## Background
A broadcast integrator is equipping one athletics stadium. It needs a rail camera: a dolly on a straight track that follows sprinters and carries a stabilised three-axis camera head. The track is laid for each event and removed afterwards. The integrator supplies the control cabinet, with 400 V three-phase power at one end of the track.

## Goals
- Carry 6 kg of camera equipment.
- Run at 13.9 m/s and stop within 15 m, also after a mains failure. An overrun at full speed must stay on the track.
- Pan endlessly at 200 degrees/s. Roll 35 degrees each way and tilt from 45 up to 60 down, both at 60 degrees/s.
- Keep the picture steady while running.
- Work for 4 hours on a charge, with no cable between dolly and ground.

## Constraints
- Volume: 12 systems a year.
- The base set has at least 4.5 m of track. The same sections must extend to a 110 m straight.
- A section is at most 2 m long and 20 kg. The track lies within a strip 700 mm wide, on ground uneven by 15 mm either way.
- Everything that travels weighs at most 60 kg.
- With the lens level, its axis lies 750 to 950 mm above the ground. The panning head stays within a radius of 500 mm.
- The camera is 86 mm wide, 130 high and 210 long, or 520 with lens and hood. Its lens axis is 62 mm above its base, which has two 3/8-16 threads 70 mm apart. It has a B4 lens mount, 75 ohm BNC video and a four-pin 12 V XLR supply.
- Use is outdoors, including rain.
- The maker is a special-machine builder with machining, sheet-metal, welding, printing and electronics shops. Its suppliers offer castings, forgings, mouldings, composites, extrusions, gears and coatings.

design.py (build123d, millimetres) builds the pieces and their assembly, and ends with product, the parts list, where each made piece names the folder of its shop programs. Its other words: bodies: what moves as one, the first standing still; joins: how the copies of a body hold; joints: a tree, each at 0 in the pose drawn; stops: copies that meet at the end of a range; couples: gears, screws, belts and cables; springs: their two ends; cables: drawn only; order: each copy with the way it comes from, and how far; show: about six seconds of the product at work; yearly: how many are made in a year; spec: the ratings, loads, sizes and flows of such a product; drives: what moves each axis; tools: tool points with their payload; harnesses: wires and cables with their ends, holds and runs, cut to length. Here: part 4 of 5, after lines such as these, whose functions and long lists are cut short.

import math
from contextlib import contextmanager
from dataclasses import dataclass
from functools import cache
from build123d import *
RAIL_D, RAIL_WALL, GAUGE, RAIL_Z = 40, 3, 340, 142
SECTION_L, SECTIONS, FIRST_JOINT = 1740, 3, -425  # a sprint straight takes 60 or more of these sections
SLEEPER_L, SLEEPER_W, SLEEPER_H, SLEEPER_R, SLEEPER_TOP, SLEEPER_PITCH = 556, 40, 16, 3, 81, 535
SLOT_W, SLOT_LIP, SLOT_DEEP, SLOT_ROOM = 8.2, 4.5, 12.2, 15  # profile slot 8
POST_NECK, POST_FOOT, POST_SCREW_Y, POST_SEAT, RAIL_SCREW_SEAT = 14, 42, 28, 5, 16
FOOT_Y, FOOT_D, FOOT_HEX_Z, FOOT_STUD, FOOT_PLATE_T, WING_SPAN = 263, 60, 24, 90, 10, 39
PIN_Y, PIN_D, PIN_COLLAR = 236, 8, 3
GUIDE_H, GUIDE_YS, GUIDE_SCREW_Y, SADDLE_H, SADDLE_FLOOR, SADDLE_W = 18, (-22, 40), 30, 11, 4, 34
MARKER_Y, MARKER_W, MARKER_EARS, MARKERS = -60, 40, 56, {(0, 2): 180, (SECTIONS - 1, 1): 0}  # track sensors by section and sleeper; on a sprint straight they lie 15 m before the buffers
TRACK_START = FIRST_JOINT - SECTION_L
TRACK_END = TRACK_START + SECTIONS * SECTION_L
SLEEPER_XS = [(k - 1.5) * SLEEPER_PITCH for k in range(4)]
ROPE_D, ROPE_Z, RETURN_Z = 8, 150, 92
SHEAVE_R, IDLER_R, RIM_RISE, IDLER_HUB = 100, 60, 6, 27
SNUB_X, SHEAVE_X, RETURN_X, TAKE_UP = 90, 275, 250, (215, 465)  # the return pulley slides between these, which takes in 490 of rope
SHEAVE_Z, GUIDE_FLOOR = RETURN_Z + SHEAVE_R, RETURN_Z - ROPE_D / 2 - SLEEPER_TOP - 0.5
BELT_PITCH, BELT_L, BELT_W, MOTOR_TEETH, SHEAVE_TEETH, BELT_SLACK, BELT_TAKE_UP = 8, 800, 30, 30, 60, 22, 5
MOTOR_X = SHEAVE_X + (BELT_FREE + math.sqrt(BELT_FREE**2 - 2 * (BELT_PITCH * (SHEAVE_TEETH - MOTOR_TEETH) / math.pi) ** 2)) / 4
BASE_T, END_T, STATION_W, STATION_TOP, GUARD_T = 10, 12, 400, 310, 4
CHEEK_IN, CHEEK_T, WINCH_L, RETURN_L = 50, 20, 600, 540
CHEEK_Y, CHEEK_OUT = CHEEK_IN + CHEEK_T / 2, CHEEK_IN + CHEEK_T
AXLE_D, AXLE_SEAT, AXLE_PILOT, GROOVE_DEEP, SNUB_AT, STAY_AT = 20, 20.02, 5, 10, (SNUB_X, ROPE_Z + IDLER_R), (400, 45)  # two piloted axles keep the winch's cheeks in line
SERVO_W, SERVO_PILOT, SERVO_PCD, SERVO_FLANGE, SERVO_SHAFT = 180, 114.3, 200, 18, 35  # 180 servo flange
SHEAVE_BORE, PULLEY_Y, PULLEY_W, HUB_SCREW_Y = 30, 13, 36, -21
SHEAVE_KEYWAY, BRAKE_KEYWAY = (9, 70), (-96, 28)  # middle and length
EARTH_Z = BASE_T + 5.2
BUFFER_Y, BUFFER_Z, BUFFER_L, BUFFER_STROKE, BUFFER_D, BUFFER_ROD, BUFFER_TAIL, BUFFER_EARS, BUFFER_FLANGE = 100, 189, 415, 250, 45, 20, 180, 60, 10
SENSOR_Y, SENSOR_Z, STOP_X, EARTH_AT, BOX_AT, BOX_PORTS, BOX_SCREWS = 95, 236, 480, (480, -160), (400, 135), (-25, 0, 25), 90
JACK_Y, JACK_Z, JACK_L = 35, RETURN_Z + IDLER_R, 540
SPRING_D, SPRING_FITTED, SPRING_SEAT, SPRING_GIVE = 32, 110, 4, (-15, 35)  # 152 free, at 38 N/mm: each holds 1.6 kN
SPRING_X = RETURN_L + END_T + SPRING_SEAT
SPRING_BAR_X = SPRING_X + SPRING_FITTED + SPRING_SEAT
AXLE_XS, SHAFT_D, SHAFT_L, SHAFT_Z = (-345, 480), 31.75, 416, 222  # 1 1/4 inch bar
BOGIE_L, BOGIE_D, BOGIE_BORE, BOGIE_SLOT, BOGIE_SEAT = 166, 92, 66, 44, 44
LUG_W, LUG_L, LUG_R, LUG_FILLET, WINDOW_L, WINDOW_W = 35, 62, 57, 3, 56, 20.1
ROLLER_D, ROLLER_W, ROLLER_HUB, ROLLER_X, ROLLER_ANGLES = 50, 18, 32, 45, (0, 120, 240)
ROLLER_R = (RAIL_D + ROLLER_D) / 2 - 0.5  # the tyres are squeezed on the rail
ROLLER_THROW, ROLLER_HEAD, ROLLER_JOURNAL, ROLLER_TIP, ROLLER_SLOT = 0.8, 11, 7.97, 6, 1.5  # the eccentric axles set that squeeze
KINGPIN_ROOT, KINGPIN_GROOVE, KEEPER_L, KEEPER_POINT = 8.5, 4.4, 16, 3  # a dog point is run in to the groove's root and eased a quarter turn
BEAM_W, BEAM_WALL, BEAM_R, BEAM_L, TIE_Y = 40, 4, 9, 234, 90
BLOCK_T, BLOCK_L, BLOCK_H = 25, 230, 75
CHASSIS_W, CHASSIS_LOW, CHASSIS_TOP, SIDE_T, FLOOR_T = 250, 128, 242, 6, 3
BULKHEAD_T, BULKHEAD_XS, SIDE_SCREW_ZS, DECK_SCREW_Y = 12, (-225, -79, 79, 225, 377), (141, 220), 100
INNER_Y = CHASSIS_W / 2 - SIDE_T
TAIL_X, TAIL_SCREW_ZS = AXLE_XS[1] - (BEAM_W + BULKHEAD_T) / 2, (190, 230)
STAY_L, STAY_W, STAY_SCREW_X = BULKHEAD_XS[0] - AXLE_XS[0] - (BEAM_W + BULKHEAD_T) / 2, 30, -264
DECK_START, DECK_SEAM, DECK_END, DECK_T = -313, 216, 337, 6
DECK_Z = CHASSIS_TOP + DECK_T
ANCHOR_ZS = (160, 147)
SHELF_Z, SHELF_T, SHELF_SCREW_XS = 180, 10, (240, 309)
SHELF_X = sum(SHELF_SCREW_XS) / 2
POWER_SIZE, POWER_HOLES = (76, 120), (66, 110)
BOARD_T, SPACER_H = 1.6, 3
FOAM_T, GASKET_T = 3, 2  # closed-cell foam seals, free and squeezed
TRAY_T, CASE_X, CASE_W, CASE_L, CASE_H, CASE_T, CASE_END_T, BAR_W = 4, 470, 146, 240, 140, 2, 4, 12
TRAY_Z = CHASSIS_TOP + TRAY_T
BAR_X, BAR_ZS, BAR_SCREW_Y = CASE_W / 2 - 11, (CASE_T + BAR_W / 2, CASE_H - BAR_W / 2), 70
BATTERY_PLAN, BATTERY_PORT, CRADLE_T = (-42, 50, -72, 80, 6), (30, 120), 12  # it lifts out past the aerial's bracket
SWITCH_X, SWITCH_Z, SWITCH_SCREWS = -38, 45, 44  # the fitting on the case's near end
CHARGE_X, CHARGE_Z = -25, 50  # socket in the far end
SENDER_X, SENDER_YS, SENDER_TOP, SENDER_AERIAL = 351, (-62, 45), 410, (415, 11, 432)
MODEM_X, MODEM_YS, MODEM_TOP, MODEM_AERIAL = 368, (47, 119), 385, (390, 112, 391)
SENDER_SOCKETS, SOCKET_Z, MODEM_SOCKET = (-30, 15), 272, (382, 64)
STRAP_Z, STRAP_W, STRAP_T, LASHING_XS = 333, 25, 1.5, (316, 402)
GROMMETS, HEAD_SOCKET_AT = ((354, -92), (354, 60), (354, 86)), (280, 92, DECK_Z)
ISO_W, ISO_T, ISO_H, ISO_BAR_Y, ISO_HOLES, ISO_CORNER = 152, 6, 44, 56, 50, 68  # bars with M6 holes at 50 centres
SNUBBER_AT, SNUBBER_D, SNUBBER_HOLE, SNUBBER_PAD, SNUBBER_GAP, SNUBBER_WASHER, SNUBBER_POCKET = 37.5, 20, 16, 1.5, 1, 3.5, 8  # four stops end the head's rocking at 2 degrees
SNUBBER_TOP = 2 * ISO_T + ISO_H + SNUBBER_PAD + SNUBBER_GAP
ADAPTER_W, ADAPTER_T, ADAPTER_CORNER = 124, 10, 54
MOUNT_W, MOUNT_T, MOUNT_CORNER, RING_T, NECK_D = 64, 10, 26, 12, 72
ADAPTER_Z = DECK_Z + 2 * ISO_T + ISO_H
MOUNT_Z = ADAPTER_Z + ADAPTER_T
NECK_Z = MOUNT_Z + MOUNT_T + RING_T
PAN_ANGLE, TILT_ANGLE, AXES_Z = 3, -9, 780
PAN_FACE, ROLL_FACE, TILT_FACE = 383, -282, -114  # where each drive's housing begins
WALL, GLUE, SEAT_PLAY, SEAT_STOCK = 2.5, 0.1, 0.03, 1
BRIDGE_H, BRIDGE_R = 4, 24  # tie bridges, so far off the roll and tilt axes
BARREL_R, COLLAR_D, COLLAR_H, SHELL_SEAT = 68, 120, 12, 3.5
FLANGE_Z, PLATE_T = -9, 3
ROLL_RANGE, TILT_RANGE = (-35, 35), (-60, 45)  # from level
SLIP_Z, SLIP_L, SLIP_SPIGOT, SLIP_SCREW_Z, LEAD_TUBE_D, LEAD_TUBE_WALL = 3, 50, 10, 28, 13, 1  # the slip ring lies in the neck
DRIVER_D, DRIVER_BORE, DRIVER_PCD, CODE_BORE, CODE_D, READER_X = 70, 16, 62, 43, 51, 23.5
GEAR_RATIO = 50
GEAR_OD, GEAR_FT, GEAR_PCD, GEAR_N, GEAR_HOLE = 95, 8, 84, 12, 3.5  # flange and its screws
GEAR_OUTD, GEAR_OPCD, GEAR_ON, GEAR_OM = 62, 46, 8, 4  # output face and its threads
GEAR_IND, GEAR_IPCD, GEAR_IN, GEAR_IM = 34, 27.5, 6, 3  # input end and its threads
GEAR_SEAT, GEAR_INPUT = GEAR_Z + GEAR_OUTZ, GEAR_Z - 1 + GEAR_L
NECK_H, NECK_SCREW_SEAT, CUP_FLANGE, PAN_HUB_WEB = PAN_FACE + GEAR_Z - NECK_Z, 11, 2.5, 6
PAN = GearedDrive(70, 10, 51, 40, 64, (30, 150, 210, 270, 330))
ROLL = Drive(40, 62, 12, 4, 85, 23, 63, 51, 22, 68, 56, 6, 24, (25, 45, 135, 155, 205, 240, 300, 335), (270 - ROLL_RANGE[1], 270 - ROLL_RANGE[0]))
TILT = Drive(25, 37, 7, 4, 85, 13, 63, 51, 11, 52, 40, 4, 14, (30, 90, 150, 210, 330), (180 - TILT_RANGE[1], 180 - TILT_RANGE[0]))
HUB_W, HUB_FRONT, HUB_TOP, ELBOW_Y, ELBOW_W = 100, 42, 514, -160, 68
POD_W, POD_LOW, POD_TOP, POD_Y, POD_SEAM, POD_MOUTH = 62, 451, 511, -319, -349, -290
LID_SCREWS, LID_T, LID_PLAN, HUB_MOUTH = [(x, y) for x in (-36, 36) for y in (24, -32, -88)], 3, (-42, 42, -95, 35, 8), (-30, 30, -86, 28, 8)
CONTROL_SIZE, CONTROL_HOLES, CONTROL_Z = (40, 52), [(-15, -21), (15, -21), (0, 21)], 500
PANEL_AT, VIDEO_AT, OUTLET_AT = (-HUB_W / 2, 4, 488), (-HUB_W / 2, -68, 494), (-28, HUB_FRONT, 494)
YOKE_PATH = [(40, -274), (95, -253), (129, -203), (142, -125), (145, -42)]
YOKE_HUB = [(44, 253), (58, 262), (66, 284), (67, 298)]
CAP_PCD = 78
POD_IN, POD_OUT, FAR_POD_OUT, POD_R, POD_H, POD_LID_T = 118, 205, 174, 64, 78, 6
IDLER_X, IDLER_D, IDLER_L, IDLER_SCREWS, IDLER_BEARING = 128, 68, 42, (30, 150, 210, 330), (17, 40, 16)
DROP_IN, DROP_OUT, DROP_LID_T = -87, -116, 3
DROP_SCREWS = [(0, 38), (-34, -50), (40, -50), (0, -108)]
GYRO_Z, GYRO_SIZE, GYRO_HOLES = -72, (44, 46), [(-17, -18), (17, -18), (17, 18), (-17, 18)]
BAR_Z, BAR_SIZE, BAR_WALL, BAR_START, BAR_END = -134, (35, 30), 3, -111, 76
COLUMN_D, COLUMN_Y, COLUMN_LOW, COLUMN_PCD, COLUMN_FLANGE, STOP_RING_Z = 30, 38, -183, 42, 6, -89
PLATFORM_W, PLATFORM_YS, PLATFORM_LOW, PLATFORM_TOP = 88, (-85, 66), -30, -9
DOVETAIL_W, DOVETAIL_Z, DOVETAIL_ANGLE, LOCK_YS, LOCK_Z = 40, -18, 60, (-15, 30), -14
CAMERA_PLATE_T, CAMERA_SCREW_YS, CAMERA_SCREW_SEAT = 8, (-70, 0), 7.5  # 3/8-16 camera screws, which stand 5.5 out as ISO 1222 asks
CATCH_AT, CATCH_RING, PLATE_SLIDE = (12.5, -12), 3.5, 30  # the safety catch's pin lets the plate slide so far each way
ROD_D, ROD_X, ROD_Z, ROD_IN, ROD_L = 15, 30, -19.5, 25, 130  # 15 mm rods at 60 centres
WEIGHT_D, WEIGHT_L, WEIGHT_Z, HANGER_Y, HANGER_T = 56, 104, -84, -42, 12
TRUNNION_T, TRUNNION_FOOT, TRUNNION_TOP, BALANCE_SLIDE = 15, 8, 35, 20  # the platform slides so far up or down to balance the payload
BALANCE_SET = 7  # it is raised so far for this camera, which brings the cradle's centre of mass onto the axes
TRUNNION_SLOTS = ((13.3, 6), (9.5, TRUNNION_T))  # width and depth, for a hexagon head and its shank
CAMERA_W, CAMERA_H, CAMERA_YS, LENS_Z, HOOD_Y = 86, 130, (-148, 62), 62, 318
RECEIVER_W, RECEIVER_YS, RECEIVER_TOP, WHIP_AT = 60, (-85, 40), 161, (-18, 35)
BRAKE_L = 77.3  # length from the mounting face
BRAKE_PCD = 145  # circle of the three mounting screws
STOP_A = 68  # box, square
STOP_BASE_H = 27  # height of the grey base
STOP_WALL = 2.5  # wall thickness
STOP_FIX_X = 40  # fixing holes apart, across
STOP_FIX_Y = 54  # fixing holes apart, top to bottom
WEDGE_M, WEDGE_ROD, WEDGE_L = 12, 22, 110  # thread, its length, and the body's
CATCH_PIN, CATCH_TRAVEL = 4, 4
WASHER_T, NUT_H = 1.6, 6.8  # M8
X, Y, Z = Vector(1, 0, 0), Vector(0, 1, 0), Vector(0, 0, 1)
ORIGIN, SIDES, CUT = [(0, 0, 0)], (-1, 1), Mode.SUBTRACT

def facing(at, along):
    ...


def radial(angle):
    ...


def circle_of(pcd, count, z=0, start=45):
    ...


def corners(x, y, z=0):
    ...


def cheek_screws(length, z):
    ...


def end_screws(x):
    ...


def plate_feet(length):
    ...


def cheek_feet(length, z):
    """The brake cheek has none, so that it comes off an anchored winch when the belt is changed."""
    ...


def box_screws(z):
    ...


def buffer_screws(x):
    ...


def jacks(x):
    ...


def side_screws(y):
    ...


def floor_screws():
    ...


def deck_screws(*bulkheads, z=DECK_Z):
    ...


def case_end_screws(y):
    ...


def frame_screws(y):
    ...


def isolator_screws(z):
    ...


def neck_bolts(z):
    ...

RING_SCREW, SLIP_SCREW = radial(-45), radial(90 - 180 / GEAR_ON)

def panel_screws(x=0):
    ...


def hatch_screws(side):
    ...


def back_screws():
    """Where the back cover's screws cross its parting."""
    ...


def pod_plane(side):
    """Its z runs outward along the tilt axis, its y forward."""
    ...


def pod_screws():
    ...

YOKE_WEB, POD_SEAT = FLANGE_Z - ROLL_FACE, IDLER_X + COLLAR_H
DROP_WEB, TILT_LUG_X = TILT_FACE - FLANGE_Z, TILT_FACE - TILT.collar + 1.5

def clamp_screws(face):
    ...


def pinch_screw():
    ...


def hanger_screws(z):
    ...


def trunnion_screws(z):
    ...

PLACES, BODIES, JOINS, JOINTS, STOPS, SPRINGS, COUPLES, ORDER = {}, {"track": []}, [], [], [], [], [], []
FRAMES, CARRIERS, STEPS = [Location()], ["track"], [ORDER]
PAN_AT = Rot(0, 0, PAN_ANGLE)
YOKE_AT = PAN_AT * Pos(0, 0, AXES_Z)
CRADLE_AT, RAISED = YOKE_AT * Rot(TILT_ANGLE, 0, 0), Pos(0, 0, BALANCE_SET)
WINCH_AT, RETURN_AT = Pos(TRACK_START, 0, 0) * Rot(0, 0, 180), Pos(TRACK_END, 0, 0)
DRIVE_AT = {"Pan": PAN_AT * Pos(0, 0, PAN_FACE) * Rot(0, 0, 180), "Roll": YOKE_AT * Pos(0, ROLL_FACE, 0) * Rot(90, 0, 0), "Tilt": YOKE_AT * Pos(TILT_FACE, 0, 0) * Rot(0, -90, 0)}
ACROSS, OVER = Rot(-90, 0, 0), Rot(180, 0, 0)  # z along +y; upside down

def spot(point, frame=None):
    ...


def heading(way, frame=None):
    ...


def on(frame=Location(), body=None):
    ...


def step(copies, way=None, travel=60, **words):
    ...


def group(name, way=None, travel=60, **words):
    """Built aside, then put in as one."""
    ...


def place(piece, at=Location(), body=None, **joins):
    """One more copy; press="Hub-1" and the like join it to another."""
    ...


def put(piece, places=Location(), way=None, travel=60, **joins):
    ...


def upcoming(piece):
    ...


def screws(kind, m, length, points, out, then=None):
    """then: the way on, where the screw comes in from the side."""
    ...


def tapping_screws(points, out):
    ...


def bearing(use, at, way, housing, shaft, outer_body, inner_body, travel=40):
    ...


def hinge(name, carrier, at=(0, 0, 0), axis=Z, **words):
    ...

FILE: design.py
def track_section(k):
    feet = {0: (1,) if k else SIDES, 1: SIDES, 2: (), 3: (-1,) if k < SECTIONS - 1 else SIDES}
    for n, x in enumerate(SLEEPER_XS):
        pins = SIDES if (n == 0 and k > 0) or (n == 3 and k < SECTIONS - 1) else ()
        with on(Pos(x, 0, SLEEPER_TOP)), group(f"sleeper {4 * k + n + 1}", Z if n else None):
            put("Sleeper")
            ears = [MARKER_Y + side * MARKER_EARS / 2 for side in (1, -1) if (k, n) in MARKERS]
            for y in [GUIDE_SCREW_Y] * (n == 1) + ears + [side * (GAUGE / 2 - POST_SCREW_Y) for side in SIDES] + [side * PIN_Y for side in pins]:
                put("Slot nut", Pos(0, y, -SLOT_LIP), Y * math.copysign(1, y), SLEEPER_L / 2 - abs(y) + 15)
            if n == 1:
                put("Rope guide", way=Z)
                put("Rope saddle", Pos(0, 0, GUIDE_H), Z)
                put("Shaft washer", Pos(0, GUIDE_SCREW_Y, GUIDE_H + SADDLE_H), Z)
                screws("Button", 6, 40, [(0, GUIDE_SCREW_Y, GUIDE_H + SADDLE_H + WASHER_T)], Z)
            if ears:
                put("Track sensor", Pos(0, MARKER_Y, 0) * Rot(0, 0, MARKERS[k, n]), Z)
                screws("Cap", 6, 16, [(0, y, 6) for y in ears], Z)
            for side in pins:
                put("Joint pin", Pos(0, side * PIN_Y, 0), Z)
            for side in feet[n]:
                with on(Pos(0, side * FOOT_Y, 0) * Rot(0, 0, 90 - 90 * side)):
                    put("Foot plate", Pos(0, 0, -SLEEPER_H), -Z)
                    step([place("Foot stud", Pos(0, 0, -SLEEPER_TOP)), place("Foot pad", Pos(0, 0, -SLEEPER_TOP))], -Z, 70)
                    put("Foot washer", way=Z)
                    put("Wing nut", Pos(0, 0, 2.5) * Rot(0, 0, 52 if n == 3 else -20), Z)
    for side in SIDES:
        with on(Pos(0, side * GAUGE / 2, SLEEPER_TOP) * Rot(0, 0, 90 + 90 * side)):
            with group(upcoming("Rail").lower(), Z):
                rail = put("Rail", Pos(0, 0, RAIL_Z - SLEEPER_TOP))
                put("Rivet nut", [facing((x, 0, RAIL_Z - RAIL_D / 2 - SLEEPER_TOP), -Z) for x in SLEEPER_XS], -Z, 20, crimp=rail)
                put("Post", [Pos(x, 0, 0) for x in SLEEPER_XS], -Z)
                screws("Cap", 6, 40, [(x, 0, RAIL_SCREW_SEAT) for x in SLEEPER_XS], -Z)
                if k:
                    put("Rail spigot", facing((side * SECTION_L / 2, 0, RAIL_Z - SLEEPER_TOP), X), X * side, glue=rail)
            screws("Cap", 6, 16, [(x, POST_SCREW_Y, POST_SEAT) for x in SLEEPER_XS], Z)


def track():
    for k in range(SECTIONS):
        with on(Pos(TRACK_START + (k + 0.5) * SECTION_L, 0, 0)), group(f"section {k + 1}", X if k else None):
            track_section(k)
    for k in range(1, SECTIONS):
        for n, side in enumerate(SIDES):
            put("Turnbuckle", Pos(TRACK_START + k * SECTION_L, side * PIN_Y, SLEEPER_TOP + PIN_COLLAR), Z, 30, rests=[f"Joint pin-{4 * k - 3 + n + other}" for other in (0, 2)])  # then drawn up tight between the pins


def roller(angle, rail):
    name = f"roller {len(PLACES.get('Roller hub', [])) + 1}"
    with group(name, X), on(body=name):
        hub = put("Roller hub")
        tyre = put("Lower tyre" if angle else "Top tyre", way=Z, glue=hub)
        for turn in (Location(), OVER):
            if turn is OVER:
                put("Roller spacer", Pos(0, 0, -2.5), -Z, 20, body="dolly")
            with on(turn):
                bearing("Roller", Pos(0, 0, 2.5), Z, hub, [], name, "dolly")
                put("Speed ring", Pos(0, 0, 9.5), Z, 20, body="dolly")
    hinge(name, "dolly")
    COUPLES.append({"follows": name, "drive": "travel", "ratio": -math.degrees(2 / ROLLER_D), "between": [tyre, rail], "friction": True})

def axle(end):
    """The cross shaft with its beam, red block and two bogies; x points away from the chassis."""
    put("Cross shaft", ACROSS)
    put("Axle beam", way=Y, travel=330)
    put("End block", Pos(BEAM_W / 2, 0, 0), X)
    screws("Cap", 8, 35, [(BEAM_W / 2 + BLOCK_T - 9, side * TIE_Y, 0) for side in SIDES], X)
    for side in SIDES:
        with group(upcoming("Bogie").lower(), -Z), on(Location(Plane((0, side * GAUGE / 2, RAIL_Z - SHAFT_Z), x_dir=Z, z_dir=X * end))):
            put("Bogie")
            for angle in ROLLER_ANGLES:
                for station in SIDES:
                    with on(Rot(0, 0, angle) * Pos(ROLLER_R, 0, station * ROLLER_X) * Rot(90, 0, 0)):
                        roller(angle, "Rail-3" if side * end < 0 else "Rail-4")
                        put("Roller axle", Pos(0, ROLLER_THROW, 0), Z)
                        screws("Button", 4, 10, [(0, ROLLER_THROW, -LUG_W / 2)], -Z)
            put("Kingpin", facing((BOGIE_SEAT, 0, 0), X), X)
        put("Keeper screw", facing((0, side * ((GAUGE + KINGPIN_ROOT) / 2 + 0.25 + KEEPER_L), 0), Y * side), Y * side)
        put("Shaft washer", facing((0, side * SHAFT_L / 2, 0), Y * side), Y * side)
        screws("Button", 6, 12, [(0, side * (SHAFT_L / 2 + WASHER_T), 0)], Y * side)


POWER_AT = Pos(SHELF_X, 0, SHELF_Z + SHELF_T / 2 + SPACER_H)


def rope_anchor(x, z, side):
    put("Wedge socket", Plane((x + side * BULKHEAD_T / 2, 0, z), x_dir=Y, z_dir=X * side).location, X * side, WEDGE_ROD + 1)
    put("Anchor nut", facing((x - side * BULKHEAD_T / 2, 0, z), X * -side), X * -side, 15)


def chassis():
    put("Side plate", Pos(0, (CHASSIS_W - SIDE_T) / 2, 0))
    with group("front axle", -Z, 150):
        with on(Pos(AXLE_XS[0], 0, SHAFT_Z) * Rot(0, 0, 180)):
            axle(-1)
        put("Axle stay", [Pos(AXLE_XS[0] + BEAM_W / 2, side * TIE_Y, SHAFT_Z) for side in SIDES], X)
        put("Front bulkhead", Pos(BULKHEAD_XS[0], 0, 0), X)
        screws("Cap", 8, 120, [(BULKHEAD_XS[0] + BULKHEAD_T / 2, side * TIE_Y, SHAFT_Z) for side in SIDES], X)
        rope_anchor(BULKHEAD_XS[0], ANCHOR_ZS[0], -1)
    with group("rear axle", X, 150):
        with on(Pos(AXLE_XS[1], 0, SHAFT_Z)):
            axle(1)
        put("Tail bulkhead", Pos(TAIL_X, 0, 0), -X)
        screws("Cap", 8, 30, [(TAIL_X - BULKHEAD_T / 2, side * TIE_Y, SHAFT_Z) for side in SIDES], -X)
    with group("rear anchor", -Z, 150):
        put("Rear bulkhead", Pos(BULKHEAD_XS[-1], 0, 0))
        rope_anchor(BULKHEAD_XS[-1], ANCHOR_ZS[1], 1)
    put("Bulkhead", [Pos(x, 0, 0) for x in BULKHEAD_XS[1:-1]], Z, 130)
    with group("power unit", Z, 100):
        put("Board shelf", Pos(SHELF_X, 0, SHELF_Z))
        with on(POWER_AT):
            put("Board spacer", [Pos(*p) for p in corners(POWER_HOLES[0] / 2, POWER_HOLES[1] / 2, -SPACER_H)], Z)
            put("Power board", way=Z)
            screws("Button", 3, 12, corners(POWER_HOLES[0] / 2, POWER_HOLES[1] / 2, BOARD_T), Z)
    put("Side plate", Pos(0, -(CHASSIS_W - SIDE_T) / 2, 0), Z, 130)
    for side in SIDES:
        screws("Button", 5, 16, side_screws(side * CHASSIS_W / 2), Y * side)
    put("Floor", way=-Z)
    screws("Button", 5, 12, floor_screws(), -Z)


CASE_AT = Pos(CASE_X, 0, TRAY_Z)
SWITCH_AT = CASE_AT * Pos(SWITCH_X, -CASE_L / 2 - CASE_END_T, SWITCH_Z)


def pack():
    with group("battery case", Z):
        put("Pack tray")
        put("Feed grommet", Pos(*GROMMETS[0], CHASSIS_TOP), Z)
        put("Grommet", [Pos(*p, CHASSIS_TOP) for p in GROMMETS[1:]], Z)
        case = put("Case side", [CASE_AT * Rot(0, 0, 180), CASE_AT], Z)
        put("Corner bar", [CASE_AT * Pos(side * BAR_X, 0, BAR_ZS[0]) for side in SIDES], Z, 150)
        screws("Countersunk", 4, 16, [(CASE_X + x, y, z) for x, y, z in corners(BAR_X, BAR_SCREW_Y, CHASSIS_TOP)], -Z)
    screws("Countersunk", 5, 16, deck_screws(4, z=TRAY_Z), Z)
    screws("Button", 5, 16, [(TAIL_X, side * DECK_SCREW_Y, TRAY_Z + CASE_T) for side in SIDES], Z)
    with on(CASE_AT):
        put("Battery cradle", Pos(0, 0, CASE_T), Z, 150, glue=case)
        put("Corner bar", [Pos(side * BAR_X, 0, BAR_ZS[1]) for side in SIDES], Z)
        with on(Pos(0, CASE_L / 2, 0)), group("case end", Y):
            put("Case end")
            put("End frame", Pos(0, -CASE_END_T, 0), -Y)
            screws("Button", 4, 8, frame_screws(CASE_END_T), Y)
            put("Charge socket", facing((CHARGE_X, CASE_END_T, CHARGE_Z), Y), Y)
            put("Socket nut", facing((CHARGE_X, 0, CHARGE_Z), -Y), -Y)
        with on(Pos(0, -CASE_L / 2 - CASE_END_T, 0)), group("switch end", -Y):
            put("Switch end")
            put("End frame", Pos(0, CASE_END_T, 0), Y)
            screws("Button", 4, 8, frame_screws(0), -Y)
            with on(Pos(SWITCH_X, 0, SWITCH_Z)):
                step([place("Main switch"), place("Switch toggle")], -Y)
                screws("Button", 4, 8, [(side * SWITCH_SCREWS / 2, -4, 0) for side in SIDES], -Y)
        for side in SIDES:
            screws("Button", 4, 16, case_end_screws(side * (CASE_L / 2 + CASE_END_T)), Y * side)
        put("Battery", Pos(0, 0, CASE_T), Z, 150)
        with group("case lid", Z):
            put("Case gasket", Pos(0, 0, CASE_H + GASKET_T - FOAM_T), -Z, glue=put("Case lid", Pos(0, 0, CASE_H + GASKET_T)))
        screws("Button", 4, 12, corners(BAR_X, BAR_SCREW_Y, CASE_H + GASKET_T + CASE_T), Z)
    put("Video transmitter", way=Z, travel=160, glue=case)  # both on hook-and-loop tape under the strap
    put("Data radio", way=Z, travel=210, glue=case)
    step([place("Aerial plug", Pos(*SENDER_AERIAL)), place("Video aerial", Pos(*SENDER_AERIAL))], Z)
    put("Data aerial", Pos(*MODEM_AERIAL), Z)
    step([strap := place("Strap", tie="Switch end-1")], in_place="tied")  # round the whole case and both radios
    step([place("Tag", Pos(CASE_X + 52, -CASE_L / 2 - CASE_END_T - STRAP_T, STRAP_Z), glue=strap)], in_place="tied")


def deck_and_isolator():
    deck = put("Deck", way=Z)
    with group("hatch", Z):
        hatch = put("Deck hatch")
        for x, way in ((DECK_SEAM - FOAM_T, -X), (DECK_END, X)):
            put("Hatch seal", Pos(x, 0, 0), way, glue=hatch)
        put("Head socket", Pos(*HEAD_SOCKET_AT), Z)
        put("Socket nut", facing(Vector(HEAD_SOCKET_AT) - Z * DECK_T, -Z), -Z)
    screws("Countersunk", 5, 16, deck_screws(1, 2), Z)
    screws("Cap", 5, 16, deck_screws(3), Z)
    screws("Cap", 6, 16, [(STAY_SCREW_X, side * TIE_Y, DECK_Z) for side in SIDES], Z)
    step([place("Lashing", tie=hatch)], in_place="tied")  # round hatch and side plates; its buckle is left out
    put("Deck tape", Pos(0, 0, DECK_Z), Z, glue=deck)
    put("Edge tape", Pos(0, 0, DECK_Z), Z, glue=deck)
    with on(Pos(0, 0, DECK_Z)):
        with group("isolator", Z):
            put("Isolator plate")
            put("Rope element", [Rot(0, 0, 90 * k) * Pos(0, ISO_BAR_Y, ISO_T) for k in range(4)], Z)
            screws("Countersunk", 6, 16, isolator_screws(0), -Z)
        screws("Button", 6, 12, corners(ISO_CORNER, ISO_CORNER, ISO_T), Z)
    snubbers = lambda z: corners(SNUBBER_AT, SNUBBER_AT, DECK_Z + z)
    put("Snubber post", [Pos(*p) for p in snubbers(0)], Z)
    with group("isolator top", Z):
        put("Isolator plate", Pos(0, 0, ADAPTER_Z) * OVER)
        put("Snubber bush", [Pos(*p) for p in snubbers(ISO_T + ISO_H)], Z)
    screws("Countersunk", 6, 16, isolator_screws(ADAPTER_Z), Z)
    put("Snubber washer", [Pos(*p) for p in snubbers(SNUBBER_TOP)], Z)
    screws("Countersunk", 6, 70, snubbers(SNUBBER_TOP + SNUBBER_WASHER), Z)


def driver(use, d):
    with on(Pos(0, 0, d.end)):
        put("Pan motor plate" if d is PAN else "Motor plate", way=Z)
        screws("Countersunk", 3, 8, circle_of(d.plate_pcd, 4, PLATE_T), Z)
        put("Board spacer", [Pos(*p) for p in circle_of(DRIVER_PCD, 4, PLATE_T)], Z)
        with on(Pos(0, 0, PLATE_T + SPACER_H)):
            with group(f"{use.lower()} driver", Z):
                put("Encoder head", way=-Z, solder=put("Driver board"))
            screws("Button", 3, 8, circle_of(DRIVER_PCD, 4, BOARD_T), Z)


def direct_drive(use, d, outer_body, inner_body, turn):
    """turn: the angle of the shaft's side against the housing's."""
    with on(DRIVE_AT[use], outer_body):
        housing = put(f"{use} housing")
        screws("Cap", 6, 10, d.bumpers, -Z)
        for at, head in zip(d.bumpers, STEPS[-1][-1]["put"]):
            put("Bumper sleeve", facing(at, -Z), -Z, 15, press=head)
        put(f"{use} stator", Pos(0, 0, d.seat), Z, glue=housing)
        bearing(use, Pos(0, 0, 1), -Z, housing, f"{use} shaft-1", outer_body, inner_body)
        put(f"{use} spacer", Pos(0, 0, 1 + d.width), Z, 80, body=inner_body)
        bearing(use, Pos(0, 0, d.floor - d.width), Z, housing, f"{use} shaft-1", outer_body, inner_body, 60)
        with on(Rot(0, 0, turn), inner_body):
            put(f"{use} shaft", way=-Z, travel=90)
            with group(f"{use.lower()} rotor", Z):
                hub = put(f"{use} hub")
                put(f"{use} rotor", Pos(0, 0, d.seat), Z, glue=hub)
                put("Encoder ring", Pos(0, 0, d.end), Z, glue=hub)
            screws("Button", 3, 12, circle_of(d.hub_pcd, 4, d.end), Z)
        driver(use, d)


def geared_drive():
    """The reducer's output stands still on the neck; its housing turns with the arm. The driver counts the motor's turns."""
    unit = Pos(0, 0, GEAR_SEAT) * OVER
    with on(DRIVE_AT["Pan"], "pan"):
        put("Pan housing")
        step([place("Reducer housing", unit), place("Reducer output", Rot(0, 0, -PAN_ANGLE) * unit, "dolly"), place("Reducer input", unit, "pan motor")], Z, 80)
        with group("pan stator", Z):
            put("Pan stator", Pos(0, 0, PAN.seat), Z, glue=put("Pan motor cup"))
        screws("Cap", 3, 16, circle_of(GEAR_PCD, GEAR_N, GEAR_SEAT + CUP_FLANGE, 0), Z)
        with on(body="pan motor"):
            with group("pan rotor", Z):
                hub = put("Pan hub")
                put("Pan rotor", Pos(0, 0, PAN.seat), -Z, glue=hub)
                put("Encoder ring", Pos(0, 0, PAN.end), Z, glue=hub)
            screws("Cap", GEAR_IM, 10, circle_of(GEAR_IPCD, GEAR_IN, GEAR_INPUT + PAN_HUB_WEB, 0), Z)
        driver("Pan", PAN)


def collar_screws(frame, angles, z, collar=COLLAR_D):
    with on(frame):
        for angle in angles:
            screws("Cap", 4, 12, [radial(angle) * (collar / 2 + SHELL_SEAT) + Z * (z + COLLAR_H / 2)], radial(angle))


CONTROL_AT = PAN_AT * Pos(0, POD_Y, CONTROL_Z) * Rot(0, 180, 0)


def pan_arm():
    with group("pan drive", Z):
        geared_drive()
        sleeve = put("Coupling sleeve", Pos(0, 0, PAN_FACE + PAN.end + 4), Z, 15, body="pan", press="Driver board-1")
        with on(Pos(0, 0, NECK_Z)):
            put("Neck", way=-Z)
            screws("Cap", GEAR_OM, 50, circle_of(GEAR_OPCD, GEAR_ON, NECK_SCREW_SEAT), -Z)
            with on(Pos(0, 0, SLIP_Z)), group("slip ring", -Z, 140):
                step([place("Slip ring"), stem := place("Slip ring rotor", body="pan")])
                put("Lead tube", Pos(0, 0, SLIP_L), Z, body="pan", glue=stem, press=sleeve)
            screws("Set", 6, 20, [SLIP_SCREW * 31 + Z * SLIP_SCREW_Z], SLIP_SCREW)
        put("Neck ring", Pos(0, 0, NECK_Z - RING_T), -Z)
        screws("Cap", 5, 8, [RING_SCREW * (NECK_D / 2 + 0.5) + Z * (NECK_Z - RING_T + 8)], RING_SCREW)
        with group("adapter", -Z):
            put("Adapter plate", Pos(0, 0, ADAPTER_Z))
            put("Head mount", Pos(0, 0, MOUNT_Z), Z)
            screws("Button", 4, 16, corners(MOUNT_CORNER, MOUNT_CORNER, MOUNT_Z + MOUNT_T), Z)
        screws("Cap", 5, 45, neck_bolts(ADAPTER_Z), -Z)
    screws("Cap", 6, 16, corners(ADAPTER_CORNER, ADAPTER_CORNER, MOUNT_Z), Z)
    with on(PAN_AT, "pan"), group("pan arm", Z):
        cover = put("Pan cover")
        put("Pan arm", way=-Y, glue=cover)
        put("Socket panel", Pos(*PANEL_AT), -X)
        screws("Button", 3, 8, panel_screws(-3), -X)
        for socket, at, out in (("Video socket", VIDEO_AT, -X), ("Power socket", OUTLET_AT, Y)):
            put(socket, facing(at, out), out)
            step([place("Socket nut", facing(Vector(at) - out * WALL, -out))], path=[heading(v) for v in (-out * 12, Vector(0, -30, at[2]) - at, Z * 50)])
        with on(PAN_AT.inverse() * CONTROL_AT):
            put("Control board", way=Z, travel=70)
            screws("Button", 3, 6, [(*p, BOARD_T) for p in CONTROL_HOLES], Z)
    with on(body="pan"):
        collar_screws(DRIVE_AT["Pan"], PAN.screws, PAN.collar)
        with group("roll drive", Vector(heading(Y, PAN_AT)), 100):
            direct_drive("Roll", ROLL, "pan", "roll", -15)
        collar_screws(DRIVE_AT["Roll"], ROLL.screws, ROLL.collar)


IDLER_AT = pod_plane(1).offset(IDLER_X).location


def yoke():
    with on(body="roll"), group("yoke", Vector(heading(Y, PAN_AT))):
        with on(YOKE_AT):
            hub = put("Yoke")
            put("Tie mount", Plane((-BRIDGE_R, 6 - YOKE_WEB, 0), x_dir=X, z_dir=Y).location, Y, 30, glue=hub)
            put("Tilt pod", way=Y, glue=hub)
            put("Idler pod", way=Y, glue=hub)
            with on(IDLER_AT), group("idler", -Z):
                bearing("Far", Location(), -Z, put("Idler housing"), [], "roll", "tilt")
            collar_screws(IDLER_AT, IDLER_SCREWS, 0, IDLER_D)
        with group("tilt drive", Vector(heading(X, PAN_AT)), 90):
            direct_drive("Tilt", TILT, "roll", "tilt", -TILT_ANGLE)
        collar_screws(DRIVE_AT["Tilt"], TILT.screws, TILT.collar)
    with on(DRIVE_AT["Roll"], "roll"):
        put("Yoke washer", [facing(p, -Z) for p in circle_of(ROLL.pcd, ROLL.bolts, FLANGE_Z - 6, 30)], -Z, 30)
        screws("Cap", 5, 14, circle_of(ROLL.pcd, ROLL.bolts, FLANGE_Z - 7, 30), -Z)


GYRO_AT = Location(Plane((DROP_OUT + 10, 0, GYRO_Z), x_dir=Y, z_dir=X))


def cradle():
    arm = put("Drop arm", way=X, travel=30)
    put("Tie mount", Plane((DROP_WEB + 5, 0, -BRIDGE_R), x_dir=Z, z_dir=X).location, X, 30, glue=arm)
    screws("Cap", 5, 12, [(DROP_WEB + 5, u, v) for u, v, _ in circle_of(TILT.pcd, TILT.bolts)], X, X * 30)
    with on(GYRO_AT):
        put("Gyro board", way=Z, travel=30)
        screws("Button", 3, 6, [(*p, BOARD_T) for p in GYRO_HOLES], Z)
    with group("cross bar", X):
        put("Cross bar", glue=arm)
        put("Bar cap", way=X)
        tapping_screws([(BAR_END - 6, -BAR_SIZE[0] / 2, BAR_Z)], -Y)
        clamp = put("Column clamp", way=Y)
        put("Bar sleeve", [facing(p, Y) for p in clamp_screws(-1)], -Y, 40)
        screws("Cap", 5, 45, clamp_screws(-1), -Y)
    put("Drop arm lid", way=X, travel=20)
    screws("Button", 3, 10, [(DROP_IN + DROP_LID_T, *p) for p in DROP_SCREWS], X)
    with group("trunnion", -X, 32):
        put("Trunnion", RAISED)
        screws("Hexagon", 8, 25, [(PLATFORM_W / 2 + TRUNNION_SLOTS[0][1], 0, 0)], -X)
        put("Idler shaft", facing((PLATFORM_W / 2 + TRUNNION_T, 0, 0), X), X)
    with group("platform", Z, 200), on(RAISED):
        platform = put("Platform")
        with on(Pos(0, COLUMN_Y, 0)):
            put("Column", Pos(0, 0, PLATFORM_LOW), -Z, clamp=clamp)
            screws("Cap", 4, 12, circle_of(COLUMN_PCD, 4, PLATFORM_LOW - COLUMN_FLANGE), -Z)
            put("Stop ring", Pos(0, 0, STOP_RING_Z), -Z, 110)
            screws("Set", 5, 6, [(0, COLUMN_D / 2 + 6 - 0.02, STOP_RING_Z)], Y)
        with group("counterweight", -Z):
            put("Weight hanger")
            with on(facing((0, HANGER_Y - HANGER_T / 2, WEIGHT_Z), -Y)):
                put("Counterweight", way=Z)
                screws("Cap", 8, 25, [(0, 0, -HANGER_T)], -Z)
                put("Trim weight", Pos(0, 0, WEIGHT_L), Z)
                screws("Button", 6, 12, [(0, 0, WEIGHT_L + 4)], Z)
        screws("Countersunk", 5, 25, hanger_screws(DOVETAIL_Z), Z)
        put("Support rod", [facing((side * ROD_X, PLATFORM_YS[0] + ROD_IN, ROD_Z), -Y) for side in SIDES], -Y, glue=platform)
        put("Lens interface", way=-Y, travel=80, clamp=["Support rod-1", "Support rod-2"])
    screws("Cap", 5, 45, [pinch_screw()], -X)
    screws("Cap", 5, 20, trunnion_screws(BALANCE_SET + PLATFORM_LOW - TRUNNION_FOOT), -Z, Y * 160)


def payload():
    with group("camera", Y, 220):
        camera = put("Camera")
        put("Camera plate", way=-Z)
        put("Camera screw", [facing((0, y, DOVETAIL_Z + CAMERA_SCREW_SEAT), -Z) for y in CAMERA_SCREW_YS], -Z)
        receiver = put("Receiver", way=Z)
        put("Whip aerial", Pos(*WHIP_AT, RECEIVER_TOP), Z)
        step([place("Camera tape", glue=[camera, receiver])], in_place="wound")
        lens = put("Lens", Pos(0, 0, LENS_Z) * ACROSS, Y)
        put("Lens hood", Pos(0, HOOD_Y, LENS_Z) * ACROSS, Y, clamp=lens)
    flank = DOVETAIL_W / 2 - (LOCK_Z - DOVETAIL_Z) / math.tan(math.radians(DOVETAIL_ANGLE))
    put("Thumb screw", [facing((-flank - 30, y, LOCK_Z), -X) for y in LOCK_YS], -X, 27)
    with group("catch", path=[heading(-Z * 45), heading(X * 200)]), on(facing((*CATCH_AT, PLATFORM_LOW - CATCH_RING), -Z)):
        step([place("Catch body"), place("Catch plunger", body="catch")])
        put("Catch ring", Pos(0, 0, -CATCH_RING), -Z, 25)
        JOINTS.append({"name": "catch", "type": "slide", "on": "tilt", "moves": "catch", "at": spot((0, 0, 0)), "axis": heading(Z), "range": [0, CATCH_TRAVEL], "holds_by": ["Catch plunger-1", "Catch body-1"]})


def covers():
    with on(PAN_AT, "pan"):
        put("Pan gasket", Pos(0, 0, HUB_TOP), Z, 30)
        put("Pan lid", Pos(0, 0, HUB_TOP + GASKET_T), Z, 30)
        screws("Button", 3, 10, [(*p, HUB_TOP + GASKET_T + LID_T) for p in LID_SCREWS], Z)
        put("Pod hatch", way=-Y, travel=70)
        for side in SIDES:
            tapping_screws(hatch_screws(side), X * side)
        put("Back cover", way=-Y)
        screws("Button", 3, 10, [at - Y * 3 for at in back_screws()], -Y)
    with on(YOKE_AT, "roll"):
        with on(Pos(0, -YOKE_HUB[0][1], 0) * ACROSS):
            put("Yoke cap", way=Z, travel=20)
            screws("Button", 3, 10, circle_of(CAP_PCD, 4, LID_T), Z)
        put("Pod lid", way=-X)
        tapping_screws(pod_screws(), -Z)


def idler(name, x, z, axle_piece, sense):
    with on(Pos(x, 0, z) * ACROSS), group(name, -Z, 140):
        put(axle_piece)
        with group(f"{name} wheel", Z, 120):
            wheel = put("Idler", body=name)
            for side in SIDES:
                bearing("Idler", facing(Z * side * (IDLER_HUB / 2 - 12), Z * side), Z * side, wheel, [], name, CARRIERS[-1])
        for side in SIDES:
            put("Tension sleeve" if axle_piece == "Tension axle" else "Idler sleeve", facing(Z * side * IDLER_HUB / 2, Z * side), Z * side, 100)
        hinge(name, CARRIERS[-1])
    COUPLES.append({"follows": name, "drive": "travel", "ratio": sense * math.degrees(1 / IDLER_R), "cable": True})


def station_frame(base, length, *axles):
    for side in SIDES:
        screws("Cap", 10, 35, [(x, side * CHEEK_OUT, z) for x, z in axles], Y * side)
    put("End plate", way=-X)
    screws("Cap", 8, 30, end_screws(0), -X)
    put("Tail plate", Pos(length, 0, 0), X, 170)
    screws("Cap", 8, 30, end_screws(length + END_T), X)
    put(base, way=-Z)
    screws("Countersunk", 8, 25, cheek_feet(length, 0), -Z)
    screws("Countersunk", 6, 25, plate_feet(length), -Z)
    put("Buffer", [Plane((0, side * BUFFER_Y, BUFFER_Z), x_dir=Z, z_dir=-X).location for side in SIDES], -X, BUFFER_TAIL + 10)
    screws("Cap", 6, 20, buffer_screws(-BUFFER_FLANGE), -X)
    put("End sensor", facing((0, SENSOR_Y, SENSOR_Z), -X), -X)


SERVO_AT = Pos(MOTOR_X, CHEEK_OUT, SHEAVE_Z) * ACROSS
BRAKE_AT = Pos(SHEAVE_X, -CHEEK_OUT, SHEAVE_Z) * Rot(90, 0, 0)


def winch():
    put("Motor cheek")
    with on(SERVO_AT):
        with group("servo", Z, 90):
            step([place("Servo"), place("Servo shaft", body="winch motor")])
            with on(Pos(0, 0, PULLEY_Y - CHEEK_OUT), "winch motor"):
                put("Motor pulley", way=-Z)
                screws("Set", 8, 12, [(-SERVO_SHAFT / 2 - 12, 0, PULLEY_W / 2)], -X)
        screws("Cap", 12, 55, circle_of(SERVO_PCD, 4, SERVO_FLANGE), Z)
        put("Servo washer", [facing(p, -Z) for p in circle_of(SERVO_PCD, 4, -CHEEK_T)], -Z, 25)
        put("Servo nut", [facing(p, -Z) for p in circle_of(SERVO_PCD, 4, -CHEEK_T - 2.5)], -Z, 25)
        hinge("winch motor", "track")
    with on(Pos(SHEAVE_X, 0, SHEAVE_Z) * ACROSS):
        with on(body="sheave"), group("sheave", -Z, 140):
            shaft = put("Sheave shaft")
            put("Sheave key", Pos(SHEAVE_BORE / 2 - 4, 0, SHEAVE_KEYWAY[0]), X)
            put("Sheave", way=Z, travel=110)
            screws("Set", 8, 12, [(0, SHEAVE_BORE / 2 + 12, HUB_SCREW_Y)], Y)
            put("Sheave pulley", Pos(0, 0, PULLEY_Y), Z)
            screws("Set", 8, 12, [(-SHEAVE_BORE / 2 - 12, 0, PULLEY_Y + PULLEY_W / 2)], -X)
            bearing("Sheave", Pos(0, 0, CHEEK_IN), Z, [], shaft, "track", "sheave")
            bearing("Sheave", Pos(0, 0, -CHEEK_IN - 15), -Z, [], shaft, "track", "sheave", 70)
        step([place("Belt", Pos(0, 0, PULLEY_Y + (PULLEY_W - BELT_W) / 2))], in_place="wound")  # endless: it is slipped on while the servo is loose
        hinge("sheave", "track")
    idler("winch snub", *SNUB_AT, "Snub axle", 1)
    put("Snub axle", Pos(STAY_AT[0], 0, STAY_AT[1]) * ACROSS, -Y)
    put("Brake cheek", way=-Y, travel=80)
    put("Brake key", Pos(SHEAVE_X, 0, SHEAVE_Z) * ACROSS * Pos(8.5, 0, BRAKE_KEYWAY[0]), X, 20, body="sheave")
    with on(BRAKE_AT):
        step([place("Brake body"), place("Brake plate"), place("Brake leads"), place("Brake rotor", Rot(0, 0, -90), "sheave")], Z)  # drawn braked; the plate lifts 0.3 to let the sheave run
        screws("Cap", 8, 90, circle_of(BRAKE_PCD, 3, BRAKE_L, 90), Z)
    station_frame("Winch base", WINCH_L, SNUB_AT, STAY_AT)
    screws("Countersunk", 6, 25, [(*EARTH_AT, 0)], -Z)
    for z in (BASE_T, EARTH_Z + 0.8):  # the ring terminal lies between them
        put("Earth stud nut", Pos(*EARTH_AT, z), Z, 25)
    COUPLES.append({"follows": "sheave", "drive": "travel", "ratio": -math.degrees(1 / SHEAVE_R), "cable": True})
    COUPLES.append({"follows": "winch motor", "drive": "sheave", "between": ["Motor pulley-1", "Sheave pulley-1"], "belt": "Belt-1"})


def return_station():
    """Each tension rod is turned by its outer pair of locked nuts; the inner pair keeps the spring captive when the rope is off."""
    nuts, stop = SPRING_BAR_X + END_T + WASHER_T, RETURN_L - SPRING_GIVE[1]
    JOINTS.append({"name": "take-up", "type": "slide", "on": "track", "moves": "take-up", "at": spot((RETURN_X, 0, JACK_Z)), "axis": heading(X), "range": list(SPRING_GIVE), "holds_by": "load"})
    put("Return cheek")
    idler("return snub", *SNUB_AT, "Snub axle", -1)
    with on(body="take-up"):
        idler("return pulley", RETURN_X, JACK_Z, "Tension axle", 1)
        put("Tension rod", [facing(p, X) for p in jacks(nuts + 18)], X, 110)
        for k in (2, 1):
            stop_nut = put("Lock nut", [facing(p, X) for p in jacks(stop - k * NUT_H)], X, 220)
    put("Return near cheek", way=-Y)
    station_frame("Return base", RETURN_L, SNUB_AT)
    guide = put("Spring guide", [facing(p, X) for p in jacks(RETURN_L + END_T)], X, 160)
    put("Tension spring", [facing(p, X) for p in jacks(SPRING_X)], X, 160)
    SPRINGS.extend({"copy": f"Tension spring-{k + 1}", "from": ["track", spot(jacks(SPRING_X)[k])], "to": ["take-up", spot(jacks(SPRING_X + SPRING_FITTED)[k])]} for k in range(2))
    with on(body="take-up"):
        far_guide = put("Spring guide", [facing(p, -X) for p in jacks(SPRING_BAR_X)], X, 90)
        with on(Pos(SPRING_BAR_X, 0, 0)), group("spring bar", X):
            put("Spring bar")
            put("End sensor", facing((0, 0, JACK_Z), -X), -X)
        for piece, x in (("Rod washer", nuts - WASHER_T), ("Lock nut", nuts), ("Lock nut", nuts + NUT_H)):
            put(piece, [facing(p, X) for p in jacks(x)], X, 25)
    STOPS.extend({"joint": "take-up", "at": at, "between": pair} for at, pair in zip(SPRING_GIVE, ([far_guide, guide], [stop_nut, "Tail plate-2"])))
    put("Sensor box", Pos(*BOX_AT, BASE_T), Z)
    screws("Cap", 4, 30, box_screws(BASE_T + 22), Z)


def stations():
    for frame, name, build, length, rails in ((WINCH_AT, "Winch", winch, WINCH_L, (2, 1)), (RETURN_AT, "Return", return_station, RETURN_L, (2 * SECTIONS - 1, 2 * SECTIONS))):
        with on(frame):
            for side, rail in zip(SIDES, rails):
                put("Rail plug", facing((0, side * GAUGE / 2, RAIL_Z), -X), X, glue=f"Rail-{rail}")
            with group(f"{name.lower()} station", X, 200):
                build()
            screws("Cap", 10, 35, [(END_T, side * GAUGE / 2, RAIL_Z) for side in SIDES], X)
            put(f"{name} guard", Pos(0, 0, STATION_TOP), Z)
            screws("Button", 5, 12, cheek_screws(length, STATION_TOP + GUARD_T), Z)
    with on(WINCH_AT * Pos(STOP_X, 0, STATION_TOP + GUARD_T) * Rot(0, 0, -90)):
        put("Stop base", way=Z)
        screws("Button", 4, 8, [(-side * STOP_FIX_X / 2, side * STOP_FIX_Y / 2, STOP_WALL) for side in SIDES], Z)
        for side, seal in zip(SIDES, ("Entry plug", "Entry grommet")):
            put(seal, facing((0, side * STOP_A / 2, STOP_BASE_H / 2), Y * side), Y * side, 20)
        step([place("Stop lid"), place("Stop collar"), place("Stop head")], Z)


OVERHANG = BEAM_W / 2 + BLOCK_T + BUFFER_L
TRAVEL = [TRACK_START - AXLE_XS[0] + OVERHANG, TRACK_END - AXLE_XS[1] - OVERHANG]
JOINTS.append({"name": "travel", "type": "slide", "on": "track", "moves": "dolly", "at": [0, 0, RAIL_Z], "axis": [1, 0, 0], "range": TRAVEL})
STOPS.extend({"joint": "travel", "at": at, "between": [f"End block-{k + 1}", f"Buffer-{2 * k + 1}"]} for k, at in enumerate(TRAVEL))
hinge("pan", "dolly", (0, 0, PAN_FACE + GEAR_SEAT - GEAR_FT))
hinge("pan motor", "pan", (0, 0, PAN_FACE + GEAR_SEAT))
COUPLES.append({"follows": "pan motor", "drive": "pan", "ratio": GEAR_RATIO, "between": ["Reducer input-1", "Reducer output-1"], "unit": True})
with on(YOKE_AT):
    hinge("roll", "pan", (0, ROLL_FACE - ROLL.floor / 2, 0), Y, range=list(ROLL_RANGE))
    hinge("tilt", "roll", (TILT_FACE - TILT.floor / 2, 0, 0), X, range=[angle - TILT_ANGLE for angle in TILT_RANGE])
track()
with on(body="dolly"):
    with group("chassis", -X, 2800):
        chassis()
    pack()
    deck_and_isolator()
    pan_arm()
yoke()
with on(CRADLE_AT, "tilt"):
    cradle()
    with on(RAISED):
        payload()
covers()
stations()


# ---------------------------------------------------------------- Haul rope


def wrap(pulley, frame, x, z, r, start, end, carrier="track"):
    """The rope's way round a pulley of a station, from one angle to another."""
    count, sense = max(2, round(abs(end - start) / 30)), math.copysign(1, end - start)
    angles = [math.radians(start + (end - start) * k / count) for k in range(count + 1)]
    return [[pulley if a == angles[count // 2] else carrier, spot((x + r * math.cos(a), 0, z + r * math.sin(a)), frame), heading((-sense * math.sin(a), 0, sense * math.cos(a)), frame)] for a in angles]


def climb(x, z, r):
    """The slope of the rope from under a snub pulley to the top of the next one."""
    dx, dz = x - SNUB_X, z - ROPE_Z - IDLER_R
    return math.degrees(math.atan2(dz, dx) + math.asin((r + IDLER_R) / math.hypot(dx, dz)))


WINCH_CLIMB, RETURN_CLIMB = climb(SHEAVE_X, SHEAVE_Z, SHEAVE_R), climb(RETURN_X, RETURN_Z + IDLER_R, IDLER_R)
ROPE = [  # 8 mm HMPE in a polyester cover, wedged in both sockets; 30 kN breaking load, tensioned to 1.6 kN
    ["dolly", [BULKHEAD_XS[0] - BULKHEAD_T / 2 - WEDGE_L + 6, 0, ANCHOR_ZS[0]], [-1, 0, 0]],
    *wrap("winch snub", WINCH_AT, SNUB_X, ROPE_Z + IDLER_R, IDLER_R, -90, WINCH_CLIMB - 90),
    *wrap("sheave", WINCH_AT, SHEAVE_X, SHEAVE_Z, SHEAVE_R, 90 + WINCH_CLIMB, -90),
    *wrap("return pulley", RETURN_AT, RETURN_X, RETURN_Z + IDLER_R, IDLER_R, -90, 90 + RETURN_CLIMB, "take-up"),
    *wrap("return snub", RETURN_AT, SNUB_X, ROPE_Z + IDLER_R, IDLER_R, RETURN_CLIMB - 90, -90),
    ["dolly", [BULKHEAD_XS[-1] + BULKHEAD_T / 2 + WEDGE_L - 6, 0, ANCHOR_ZS[1]], [-1, 0, 0]],
]


# ---------------------------------------------------------------- Wiring

HARNESSES = []

def end(copy, by, at, out, **words):
    return {"on": copy, "by": by, "at": spot(at), "out": heading(out), **{k: heading(v) if isinstance(v, Vector) else v for k, v in words.items()}}


def header(board, ref, **words):
    return {"board": board, "ref": ref, **words}


def taped(copy, at, along):
    return {"by": "tape", "on": copy, "at": spot(at), "along": heading(along)}


def tied(copy, at, along):
    return {"tie": copy, "at": spot(at), "along": heading(along)}


def harness(name, after, a, way, b, wires=(), cable=None, **words):
    """One run from end a to end b. Its way lists free lengths, points and holds; wires are (net, pin at a, pin at b, wire, amps)."""
    holds = {f"hold{k}": item for k, item in enumerate(way) if isinstance(item, dict)}
    via = [f"hold{k}" if isinstance(item, dict) else spot(item) if isinstance(item, tuple) else item for k, item in enumerate(way)]
    HARNESSES.append({"name": name, "ends": {"a": a, "b": b}, "holds": holds, "runs": [{"via": ["a", *via, "b"], **words}], **({"after": after} if after else {})})
    if cable:
        HARNESSES[-1]["cables"] = [{**cable, "from": "a", "to": "b", **({"cores": [[net, str(i), str(j), colour, amps] for net, i, j, colour, amps in wires]} if wires else {})}]
    else:
        HARNESSES[-1]["wires"] = [[net, f"a.{i}", f"b.{j}", wire, amps] for net, i, j, wire, amps in wires]


def straight(*wires):
    return [(net, k + 1, k + 1, wire, amps) for k, (net, wire, amps) in enumerate(wires)]


def pair(net, gauge, amps):
    return [(net, f"{gauge} red".strip(), amps), ("GND", f"{gauge} black".strip(), amps)]


CAN = [("CANH", "AWG26 silicone white", 0.05), ("CANL", "AWG26 silicone blue", 0.05)]
HEAD_FEED = straight(*pair("VBAT", "AWG20 silicone", 3), ("+12V", "AWG20 silicone yellow", 2.5), *CAN, ("GND", "AWG20 silicone black", 2.5))
COAX = {"kind": "RG179 75 ohm coax", "d": 2.6, "amps": 0.01}
IN_OR_OUT = {"keyed": "both bus sockets are wired alike"}


def bus(amps, gauge="AWG20 silicone"):
    return straight(*pair("VBAT", gauge, amps), *CAN)


def dolly_wiring():
    with on(CASE_AT):
        (x, z), wall = BATTERY_PORT, CASE_L / 2 + CASE_END_T
        harness("Battery lead", "Main switch-1", end("Battery-1", "XT60", (x, BATTERY_PLAN[2], z), -Y, row=X, after="Battery-1"), [146, (x - 4, -104, z - 14), (-8, -94, 70), (SWITCH_X + 10, -92, SWITCH_Z + 2)],
                end("Main switch-1", "solder", (SWITCH_X, -wall, SWITCH_Z), Y, row=Z, pitch=8), straight(*pair("VIN", "AWG14 silicone", 5.3)))
        harness("Charge lead", "@case end", end("Battery-1", "XT30", (x, BATTERY_PLAN[3], z), Y, row=X, after="Battery-1"), [120, (x - 3, 104, z - 10), (0, 98, 80), (CHARGE_X + 5, 95, CHARGE_Z + 4)],
                end("Charge socket-1", "solder", (CHARGE_X, wall - 10, CHARGE_Z), -Y, row=Z, pitch=3), straight(*pair("CHARGE", "AWG20 silicone", 4)))
    x, y = GROMMETS[0]
    harness("Feed", "@switch end", end("Main switch-1", "lead", spot((-20, -16, -54), SWITCH_AT), -X, row=Y, pitch=3.5), [195, (392, -140, 240), (368, -134, 262), (x + 2, y - 16, 272), (x, y, 255), (x, y, 232), (x - 10, y - 12, 214), taped("Side plate-2", (318, 3.4 - INNER_Y, 212), -X), 105, (296, -102, 214), (292, -68, 232)],
            header("Power board-1", "J1"), [("VIN", 1, 2, "AWG16 silicone red", 5.3), ("GND", 2, 1, "AWG16 silicone black", 5.3)], cover="braid")
    x, y = GROMMETS[1]
    harness("Transmitter supply", "Data radio-1", header("Power board-1", "J3", fitted_in_place=True), [230, (315, 40, 224), (x - 16, y - 8, 214), (x, y, 234), (x, y, 256), (x - 22, y - 2, 280), (295, 48, 278)],
            end("Video transmitter-1", "push-pull 2", (SENDER_X - 5, SENDER_SOCKETS[1], SOCKET_Z), -X), straight(*pair("VRADIO", "AWG22 silicone", 0.7)), cover="sleeve")
    x, y = GROMMETS[2]
    harness("Radio lead", "Strap-1", header("Power board-1", "J4", fitted_in_place=True), [320, (300, 58, 226), (x - 18, y - 6, 212), (x, y, 232), (x, y, 262), (342, 80, 330), (338, 68, 385)],
            end("Data radio-1", "push-pull 4", (*MODEM_SOCKET, MODEM_AERIAL[2]), Z, exit=-X), straight(*pair("VRADIO", "AWG22 silicone", 0.1), *CAN), cover="red sleeve")
    x, y, z = HEAD_SOCKET_AT
    harness("Deck socket", "Data radio-1", header("Power board-1", "J2"), [135, (250, 60, 224), (250, 100, 205), (x - 6, y + 6, 208)], end("Head socket-1", "solder", (x, y, z - 10), -Z, row=Y, pitch=2), HEAD_FEED)
    slip, gap = NECK_Z + SLIP_Z + 0.2, DECK_Z + ISO_T + ISO_H / 2
    harness("Head tail", "@pan drive", end("Slip ring-1", "lead", (-3, 0, slip), -Z, row=Y, pitch=2),
            [247, (-3, 0, 312), (10, 0, gap + 2), (56, 0, gap - 5), (100, 6, gap - 6), taped("Deck-1", (160, 50, DECK_Z + 3.5), Vector(1, 0.6, 0).normalized()), 190, (205, 68, 270), (240, 84, 315), (x - 12, y, 322)],
            end("Head socket-1", "push-pull 6", (x, y, z + 6), Z, fitted_in_place=True), HEAD_FEED, cover="braid")
    harness("Video tail", "@pan drive", end("Slip ring-1", "lead", (5, 0, slip), -Z),
            [222, (5, 0, 315), (18, 0, gap + 10), (56, 0, gap + 4), (105, -4, gap), taped("Deck-1", (160, -20, DECK_Z + 1.4), X), 160, (250, -28, 258)],
            end("Video transmitter-1", "BNC", (SENDER_X - 5, SENDER_SOCKETS[0], SOCKET_Z), -X, fitted_in_place=True), cable=COAX)


def head_wiring():
    for k, (use, d) in enumerate((("Pan", PAN), ("Roll", ROLL), ("Tilt", TILT))):
        with on(DRIVE_AT[use] * Pos(0, 0, d.end)):
            at, out, length = ((0, d.motor / 2 - 2.5, -4), Y, 78) if d is PAN else ((0, d.lead, -1.5), Z, 55)
            harness(f"{use} motor leads", f"@{use.lower()} driver", end(f"{use} stator-1", "lead", at, out, row=-X, pitch=3), [length, (0, d.lead, 10), (0, d.lead, 27), (0, (d.lead + 27.5) / 2, 34)],
                    header(f"Driver board-{k + 1}", "J3"), straight(*[(phase, f"AWG22 silicone {colour}", 4 if d is PAN else 2.5) for phase, colour in zip("UVW", ("brown", "black", "grey"))]))
    low, top = NECK_Z + SLIP_Z + SLIP_L + SLIP_SPIGOT, PAN_FACE + PAN.end + 9
    with on(PAN_AT):
        harness("Hub bus", "@slip ring", end("Slip ring rotor-1", "lead", (0, 2.6, low), Z, row=X, pitch=2), [135, (0, 2.6, top), (3, 4, 490), (6, 13, 500)], header("Driver board-1", "J1", **IN_OR_OUT), bus(3))
        harness("Hub 12 V", "@pan arm", end("Slip ring rotor-1", "lead", (-2.4, -1.8, low), Z, row=Y, pitch=2), [148, (-2.4, -1.8, top), (-7, -4, 488), (-22, 2, 500), (-28, 18, 496)],
                end("Power socket-1", "solder", Vector(OUTLET_AT) - Y * 10, -Y, row=X, pitch=3), straight(*pair("+12V", "AWG22 silicone", 2.5)))
        harness("Hub video", "@pan arm", end("Slip ring rotor-1", "lead", (2.2, -2.2, low), Z), [203, (2.2, -2.2, top), (3, -8, 492), (10, -34, 502), (2, -60, 498)], end("Video socket-1", "solder", Vector(VIDEO_AT) + X * 10, X), cable=COAX)
        harness("Service lead", "@pan arm", header("Driver board-1", "J4"), [45, (-22, 6, 487), (-26, -5, 488)], end("Socket panel-1", "solder", Vector(PANEL_AT) + (8, -11, 0), X, row=Z, pitch=2.5), straight(("GND", "AWG26 silicone black", 0.05), *CAN))
        harness("Elbow bus", "@pan arm", header("Driver board-1", "J2", **IN_OR_OUT), [130, (-8, 20, 500), (2, 8, 510), (22, -12, 500), taped("Pan cover-1", (HUB_W / 2 - WALL - 2.5, -60, 490), -Y), 266, (14, -125, 484), (10, -170, 480), (11, -276, 468)],
                header("Control board-1", "J1", **IN_OR_OUT), bus(2), cover="twisted")
        harness("Upright bus", "@roll drive", header("Control board-1", "J2", **IN_OR_OUT), [346, (-11, -288, 467), (-10, -262, 472), (-6, -240, 502), (0, -248, 540), (0, -283, 572), (0, -325, 607), (0, -355, 642), taped("Pan arm-1", back_screws()[0] + Y * 11.2, Z), 80, (-6, -381, 725), (-8, -386, 744)],
                header("Driver board-2", "J1", **IN_OR_OUT), bus(2), cover="twisted")
    with on(YOKE_AT):
        harness("Yoke bus", "@yoke", header("Driver board-2", "J2", **IN_OR_OUT), [175, (6, -388, -14), (1, -378, -1), (0, -350, 0), (0, -280, 0), tied("Tie mount-1", (-BRIDGE_R, ROLL_FACE - FLANGE_Z + BRIDGE_H + 8.2, 0), -X), 310, (-56, -263, 0), *[(-x, y, 0) for x, y in YOKE_PATH[1:4]], (-154, -72, 0), taped("Tilt pod-1", (-178, WALL + 2 - POD_R, 0), -X), 55, (-196, -40, -6)],
                header("Driver board-3", "J1", **IN_OR_OUT), bus(1), cover="twisted")
    with on(CRADLE_AT):
        harness("Gyro bus", "Gyro board-1", header("Driver board-3", "J2", **IN_OR_OUT), [150, (-195, -13, 3), (-186, 0, 0), (-160, 0, 0), (-104, 0, 0), tied("Tie mount-2", (DROP_WEB + BRIDGE_H + 7, 0, -BRIDGE_R), -Z), 40, (-91, 0, -44)],
                header("Gyro board-1", "J1"), bus(0.05, "AWG22 silicone"), cover="twisted")
